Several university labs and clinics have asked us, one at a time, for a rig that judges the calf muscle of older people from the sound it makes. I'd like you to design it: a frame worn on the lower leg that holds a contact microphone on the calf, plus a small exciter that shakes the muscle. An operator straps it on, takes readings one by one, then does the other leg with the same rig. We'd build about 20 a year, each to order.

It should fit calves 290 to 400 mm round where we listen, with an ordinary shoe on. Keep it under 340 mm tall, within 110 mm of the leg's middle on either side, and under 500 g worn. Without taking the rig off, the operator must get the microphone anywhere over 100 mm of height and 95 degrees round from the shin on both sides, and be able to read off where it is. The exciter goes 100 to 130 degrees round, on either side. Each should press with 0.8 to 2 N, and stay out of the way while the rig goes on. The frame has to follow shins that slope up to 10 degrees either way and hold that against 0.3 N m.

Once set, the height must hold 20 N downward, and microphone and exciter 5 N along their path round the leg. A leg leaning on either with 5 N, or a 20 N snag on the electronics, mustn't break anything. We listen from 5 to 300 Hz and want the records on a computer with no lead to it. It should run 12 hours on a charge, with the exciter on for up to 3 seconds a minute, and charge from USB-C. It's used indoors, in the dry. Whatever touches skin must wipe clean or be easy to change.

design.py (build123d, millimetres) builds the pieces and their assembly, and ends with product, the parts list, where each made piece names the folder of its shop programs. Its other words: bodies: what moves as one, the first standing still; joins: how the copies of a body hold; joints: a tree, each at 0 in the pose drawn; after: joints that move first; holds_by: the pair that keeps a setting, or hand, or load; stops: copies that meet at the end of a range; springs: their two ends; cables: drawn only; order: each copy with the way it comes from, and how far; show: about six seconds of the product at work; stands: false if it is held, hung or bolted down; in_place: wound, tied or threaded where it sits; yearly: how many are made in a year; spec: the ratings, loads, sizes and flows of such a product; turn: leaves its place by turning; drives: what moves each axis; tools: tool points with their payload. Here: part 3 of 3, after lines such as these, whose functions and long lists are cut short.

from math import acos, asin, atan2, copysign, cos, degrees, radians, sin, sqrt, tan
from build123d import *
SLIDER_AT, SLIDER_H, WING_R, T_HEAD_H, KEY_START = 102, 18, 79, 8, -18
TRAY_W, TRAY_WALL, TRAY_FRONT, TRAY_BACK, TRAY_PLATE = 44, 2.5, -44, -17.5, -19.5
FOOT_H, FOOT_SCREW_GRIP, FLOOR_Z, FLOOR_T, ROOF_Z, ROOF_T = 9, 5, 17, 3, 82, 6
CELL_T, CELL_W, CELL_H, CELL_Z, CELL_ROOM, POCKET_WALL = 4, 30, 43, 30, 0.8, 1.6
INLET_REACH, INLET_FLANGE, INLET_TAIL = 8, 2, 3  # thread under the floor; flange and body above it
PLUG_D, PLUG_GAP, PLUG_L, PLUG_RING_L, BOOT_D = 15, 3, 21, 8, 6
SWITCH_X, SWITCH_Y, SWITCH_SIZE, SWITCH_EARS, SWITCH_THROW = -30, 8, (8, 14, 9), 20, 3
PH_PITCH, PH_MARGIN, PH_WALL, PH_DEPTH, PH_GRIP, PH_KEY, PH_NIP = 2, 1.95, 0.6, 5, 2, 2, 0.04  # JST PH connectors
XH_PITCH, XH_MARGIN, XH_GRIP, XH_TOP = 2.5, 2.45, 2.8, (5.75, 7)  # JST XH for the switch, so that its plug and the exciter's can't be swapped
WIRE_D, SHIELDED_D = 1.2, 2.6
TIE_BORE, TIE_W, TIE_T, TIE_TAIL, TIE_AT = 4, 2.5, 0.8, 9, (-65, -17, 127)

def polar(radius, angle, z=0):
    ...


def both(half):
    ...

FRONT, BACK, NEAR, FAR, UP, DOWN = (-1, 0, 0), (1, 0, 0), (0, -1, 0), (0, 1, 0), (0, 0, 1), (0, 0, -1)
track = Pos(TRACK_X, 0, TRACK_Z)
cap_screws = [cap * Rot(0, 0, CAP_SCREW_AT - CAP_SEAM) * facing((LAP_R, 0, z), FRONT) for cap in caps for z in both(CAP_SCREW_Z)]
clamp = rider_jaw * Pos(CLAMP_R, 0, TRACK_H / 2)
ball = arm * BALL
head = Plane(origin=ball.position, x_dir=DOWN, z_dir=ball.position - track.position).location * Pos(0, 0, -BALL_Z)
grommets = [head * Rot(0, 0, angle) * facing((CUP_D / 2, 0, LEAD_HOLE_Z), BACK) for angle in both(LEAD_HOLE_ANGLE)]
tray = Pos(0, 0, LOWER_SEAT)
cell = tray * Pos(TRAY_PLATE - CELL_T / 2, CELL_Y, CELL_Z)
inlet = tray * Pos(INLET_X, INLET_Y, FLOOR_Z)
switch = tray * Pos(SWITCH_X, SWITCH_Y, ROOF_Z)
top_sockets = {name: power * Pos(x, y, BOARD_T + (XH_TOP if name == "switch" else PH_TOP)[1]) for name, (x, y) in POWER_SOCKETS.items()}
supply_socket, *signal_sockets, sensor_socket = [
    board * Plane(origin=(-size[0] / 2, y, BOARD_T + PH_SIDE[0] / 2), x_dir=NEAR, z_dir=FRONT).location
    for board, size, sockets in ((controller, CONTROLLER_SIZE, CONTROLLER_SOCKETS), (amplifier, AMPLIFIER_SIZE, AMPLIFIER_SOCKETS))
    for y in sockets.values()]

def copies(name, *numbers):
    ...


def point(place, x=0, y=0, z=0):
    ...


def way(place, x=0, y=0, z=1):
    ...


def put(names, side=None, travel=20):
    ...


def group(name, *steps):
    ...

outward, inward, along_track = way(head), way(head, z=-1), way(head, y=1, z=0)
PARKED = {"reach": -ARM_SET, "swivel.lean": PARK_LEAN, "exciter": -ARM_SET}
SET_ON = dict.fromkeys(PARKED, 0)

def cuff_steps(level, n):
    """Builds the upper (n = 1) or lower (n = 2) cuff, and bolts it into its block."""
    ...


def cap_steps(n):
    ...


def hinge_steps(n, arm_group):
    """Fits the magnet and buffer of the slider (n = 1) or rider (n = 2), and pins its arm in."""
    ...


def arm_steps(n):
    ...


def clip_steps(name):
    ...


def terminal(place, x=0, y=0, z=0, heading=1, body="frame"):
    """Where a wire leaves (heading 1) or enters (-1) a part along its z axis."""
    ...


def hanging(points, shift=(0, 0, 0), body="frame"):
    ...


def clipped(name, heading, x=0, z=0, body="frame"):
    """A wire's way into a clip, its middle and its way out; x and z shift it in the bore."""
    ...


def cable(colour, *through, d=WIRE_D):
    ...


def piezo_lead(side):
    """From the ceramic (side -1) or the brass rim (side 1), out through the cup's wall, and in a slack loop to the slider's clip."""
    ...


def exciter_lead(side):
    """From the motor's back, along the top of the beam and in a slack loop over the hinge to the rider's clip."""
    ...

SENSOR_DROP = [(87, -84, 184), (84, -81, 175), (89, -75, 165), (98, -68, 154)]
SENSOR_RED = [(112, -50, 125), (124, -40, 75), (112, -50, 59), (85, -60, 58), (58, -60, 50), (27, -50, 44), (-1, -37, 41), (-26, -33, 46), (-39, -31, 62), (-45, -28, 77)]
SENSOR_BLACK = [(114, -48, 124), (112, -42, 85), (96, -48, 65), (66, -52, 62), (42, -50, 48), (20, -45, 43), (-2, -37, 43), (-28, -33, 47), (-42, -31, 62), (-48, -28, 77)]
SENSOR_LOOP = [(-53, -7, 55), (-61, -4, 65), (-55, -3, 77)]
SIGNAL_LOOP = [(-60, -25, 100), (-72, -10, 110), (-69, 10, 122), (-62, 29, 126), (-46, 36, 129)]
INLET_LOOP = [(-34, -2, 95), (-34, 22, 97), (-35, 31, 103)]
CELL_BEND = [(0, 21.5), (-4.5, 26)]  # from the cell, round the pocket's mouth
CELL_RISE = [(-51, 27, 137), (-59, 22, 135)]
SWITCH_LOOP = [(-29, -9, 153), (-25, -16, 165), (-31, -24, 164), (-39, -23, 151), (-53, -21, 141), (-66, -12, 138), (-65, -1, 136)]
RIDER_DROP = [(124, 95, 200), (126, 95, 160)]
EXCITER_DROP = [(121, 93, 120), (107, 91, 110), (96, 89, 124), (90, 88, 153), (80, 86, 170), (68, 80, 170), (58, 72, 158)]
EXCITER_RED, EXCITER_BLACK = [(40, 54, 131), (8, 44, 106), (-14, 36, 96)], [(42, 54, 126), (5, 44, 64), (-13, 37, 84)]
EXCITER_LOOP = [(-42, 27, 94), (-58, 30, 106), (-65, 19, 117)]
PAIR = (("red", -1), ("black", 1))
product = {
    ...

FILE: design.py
    # Supply: cell, 3.7 V 500 mAh -> 0.5 A resettable fuse -> slide switch, which cuts everything
    #   USB-C, 5 V -> charger, 200 mA, which reads the cell's thermistor over the white wire
    #   switched rail, 3.7 V: 3.3 V regulator (250 mA), and through the relay's contact a 3.0 V regulator (250 mA) for the exciter (75 mA)
    #   3.3 V rail: relay coil (70 mA), controller (15 mA) and, through the shielded cable, amplifier (1 mA)
    # Piezo disc -> sensor pair, GX12 plug -> amplifier -> shielded cable -> controller's AIN0 (fine range) and AIN2 (coarse range)
    # Relay: a transistor on the power board, driven by the controller over the violet wire
    # Half the cell's voltage -> yellow wire -> controller's AIN1, for the low battery warning
    # 1 ohm in the exciter's return -> red wire -> controller's AIN3: the current's ripple gives the motor's speed, and so its force
    "cables": [
        *[cable(colour, *piezo_lead(side), *hanging(SENSOR_DROP, (side * 0.7, 0, 0), "slider"), *hanging(route), *clipped("sensor", -1, z=side * WIRE_D / 2)[:2])
          for (colour, side), route in zip(PAIR, (SENSOR_RED, SENSOR_BLACK))],
        cable("black", ["frame", point(inlet, -PLUG_D / 2, 0, -PLUG_GAP - PLUG_L - BOOT_D / 2), FRONT], *hanging(SENSOR_LOOP), *clipped("sensor", 1)[:2], d=SHIELDED_D),
        *[cable(colour, terminal(inlet, side * PH_PITCH, 0, FLOOR_T + INLET_FLANGE + INLET_TAIL), *hanging(INLET_LOOP, (side * 0.7, 0, 0)),
                terminal(sensor_socket, side * PH_PITCH, 0, PH_GRIP, -1)) for colour, side in PAIR],
        cable("black", terminal(signal_sockets[0], z=PH_GRIP), *hanging(SIGNAL_LOOP), terminal(signal_sockets[1], z=PH_GRIP, heading=-1), d=SHIELDED_D),
        *[cable(colour, terminal(supply_socket, (pin - 2) * PH_PITCH, 0, PH_GRIP), ["frame", point(Pos(TIE_AT) * Rot(90, 0, 0), *polar(WIRE_D, 72 * pin)), FAR],
                terminal(top_sockets["supply"], (pin - 2) * PH_PITCH, 0, PH_GRIP, -1)) for pin, colour in enumerate(("orange", "black", "violet", "yellow", "red"))],
        *[cable(colour, ["frame", point(cell, pin * WIRE_D, CELL_W / 4, CELL_H), (0, 1, 1)], ["frame", point(cell, pin * WIRE_D, CELL_W / 2, CELL_H + WIRE_D), FAR],
                *[["frame", point(cell, x + pin * WIRE_D, y + pin * 0.7, CELL_H + WIRE_D), heading] for (x, y), heading in zip(CELL_BEND, (FAR, FRONT))],
                *clipped("cell", 1, *list(polar(0.7, 120 * pin))[:2]),
                *hanging(CELL_RISE, (0, 0, pin * WIRE_D)), terminal(top_sockets["cell"], pin * PH_PITCH, 0, PH_GRIP, -1))
          for colour, pin in (("red", -1), ("black", 0), ("white", 1))],
        *[cable("orange", ["frame", point(switch, side * PH_PITCH, -SWITCH_SIZE[1] / 2, SWITCH_SIZE[2] / 2), NEAR], *hanging(SWITCH_LOOP, (side * 0.7, 0, -side * 0.7)),
                terminal(top_sockets["switch"], side * XH_PITCH / 2, 0, XH_GRIP, -1)) for side in both(1)],
        *[cable(colour, *exciter_lead(side), *hanging(RIDER_DROP, (0, side * 0.7, 0), "rider"), *hanging(EXCITER_DROP, (0, side * 0.7, 0), "carriage"),
                *hanging(route), *clipped("exciter", -1, side * WIRE_D / 2), *hanging(EXCITER_LOOP, (0, 0, side * 0.7)),
                terminal(top_sockets["exciter"], side * PH_PITCH / 2, 0, PH_GRIP, -1))
          for (colour, side), route in zip(PAIR, (EXCITER_RED, EXCITER_BLACK))],
    ],
    "tools": [{"on": "Sensor cup-1", "at": point(head), "payload_kg": 0.03}],
    "order": [
        put("Rail-1"), put(copies("Insert", 1, 2, 3, 4, 5, 6), FRONT, 10),
        put("Strut-1", DOWN, 85),
        group("amplifier", put("Amplifier board-1"), put(["Signal socket-2", "Side socket-1"], FRONT, 8)),
        group("controller", put("Controller board-1"), put(["Supply socket-1", "Signal socket-1"], NEAR, 8)),
        group("power", put("Power board-1"), put(["Relay-1", "Three-pin socket-1", "Five-pin socket-1", "Two-pin socket-1", "XH socket-1"], FRONT, 15)),
        group("tray",
              put("Tray-1"), {"put": ["Sensor socket-1"], "path": [[0, 0, 12], [0, 45, 0]]}, put("Socket nut-1", DOWN, 12),
              put("@amplifier", FAR, 45), put(copies("Board screw", 5, 6), FRONT, 30),
              put("@power", FRONT), put(copies("Board screw", 1, 2, 3, 4), FRONT),
              put(copies("Spacer", 1, 2, 3, 4), NEAR, 5), put("@controller", NEAR), put(copies("Long board screw", 1, 2, 3, 4), NEAR),
              put(["Switch case-1", "Switch knob-1"], UP, 50), put(copies("Board screw", 7, 8), UP, 50), put("Cell-1", FAR, 45)),
        {"put": ["@tray"], "path": [[0, 0, -30], [-40, 0, 0]]}, put(copies("Frame screw", 5, 6), FRONT, 15),
        group("lower block", put("Lower block-1"), put(copies("Insert", 17, 18), UP, 10)),
        put("@lower block", DOWN), put(copies("Block screw", 1, 2), FRONT, 15), put(copies("Frame screw", 7, 8), UP, 15),
        group("head",
              put("Sensor cup-1"), *[put(f"Lead grommet-{n}", way(grommets[n - 1]), 6) for n in (1, 2)],
              *[put(copy, inward, 15) for copy in ("Ball stud-1", "Head plate-2", "Isolating washer-1", "Piezo disc-1", "Head plate-1", "Face film-1")]),
        group("arm", put("Sensor arm-1"), *arm_steps(1), put("@head", way(ball, -1, 0, 0), 10)),
        group("slider",
              put("Slider-1"), put("Insert-16", DOWN, 12), put("Lock jaw-1", DOWN, 10), put("Lock screw-1", DOWN, 15),
              *hinge_steps(1, "arm"), *clip_steps("slider")),
        group("lower track", put("Track half-1"), put(copies("Insert", 11, 12), FRONT, 10)),
        group("upper track", put("Track half-2"), put(copies("Insert", 13, 14), FRONT, 10)),
        *[group(f"cap {n}", put(f"End cap-{n}"), put(copies("Cap insert", 2 * n - 1, 2 * n), way(cap_screws[2 * n - 1]), 6)) for n in (1, 2)],
        group("exciter", put("Exciter arm-1"), put("Exciter-1", UP, 10), *arm_steps(2)),
        group("rider", put("Rider-1"), *hinge_steps(2, "exciter"), *clip_steps("rider")),
        group("rider jaw", put("Rider jaw-1"), put("Insert-15", UP, 10)),
        group("carriage",
              put("Carriage-1"), {"put": ["Brake nut-1"], "path": [[0, -12, 0], [0, 0, 50]]},
              {"put": ["Brake shoe-1"], "path": [[0, -10, 0], [0, 0, 50]]}, put("Brake screw-1", FAR, 12),
              put("@lower track", BACK), put(copies("Root screw", 1, 2), FRONT, 30),
              put("@upper track", BACK), put(copies("Root screw", 3, 4), FRONT, 30), *cap_steps(1),
              {**put("@slider", UP, 50), "turn": {"at": point(track), "axis": UP, "angle": -SLIDER_AT - 150}}, *cap_steps(2),
              put("@rider jaw", way(clamp, x=1, z=0), 10), put("@rider", UP, 10), put("Clamp screw-1", UP, 35)),
        put("@carriage", UP, 115), put("Upper block-1", UP), put(copies("Block screw", 3, 4), FRONT, 15),
        *cuff_steps("Upper", 1), *cuff_steps("Lower", 2),
        put(["Two-pin plug-1", "XH plug-1", "Three-pin plug-2", "Four-pin plug-1", *copies("Five-pin plug", 1, 2)], FRONT, 10),
        put(["Three-pin plug-1", "Four-pin plug-2"], FAR, 12),
        put(["Sensor plug-1", "Plug boot-1"], DOWN, 10), *clip_steps("sensor"), *clip_steps("cell"), *clip_steps("exciter"),
        {"put": ["Cable tie-1"], "in_place": "tied"},
    ],
    "show": [
        {"move": {"upper tilt": 8, "lower tilt": -8}, "seconds": 0.5},
        {"move": {"upper tilt": 0, "lower tilt": 0, **PARKED}, "seconds": 0.6},
        {"move": {"height": -50}, "seconds": 0.6},
        {"move": {"sweep": -200, "exciter sweep": 12}, "seconds": 1.2},
        {"move": {"reach": 10, "swivel.lean": 8, "swivel.tilt": 12, "exciter": 8}, "seconds": 0.7},
        {"move": {**PARKED, "swivel.tilt": 0}, "seconds": 0.5},
        {"move": {"sweep": 0, "height": 25, "exciter sweep": -35}, "seconds": 1.2},
        {"move": {"height": 0, "exciter sweep": 0}, "seconds": 0.5},
        {"move": SET_ON, "seconds": 0.7},
    ],
    "spec": {"grams": 450, "volts": 3.7, "watts": 0.1, "run_hours": 12,
             "loads": [{"on": "Carriage-1", "newtons": 20, "way": DOWN}, {"on": "Slider-1", "newtons": 5, "way": along_track},
                       {"on": "Rider-1", "newtons": 5, "way": way(clamp, y=1, z=0)}, {"on": "Sensor cup-1", "newtons": 5, "way": outward},
                       {"on": "Tray-1", "newtons": 20, "way": FRONT, "at": point(tray, TRAY_PLATE, 0, ROOF_Z)},
                       {"joint": "upper tilt", "newton_metres": 0.3}, {"joint": "lower tilt", "newton_metres": 0.3}]},
}
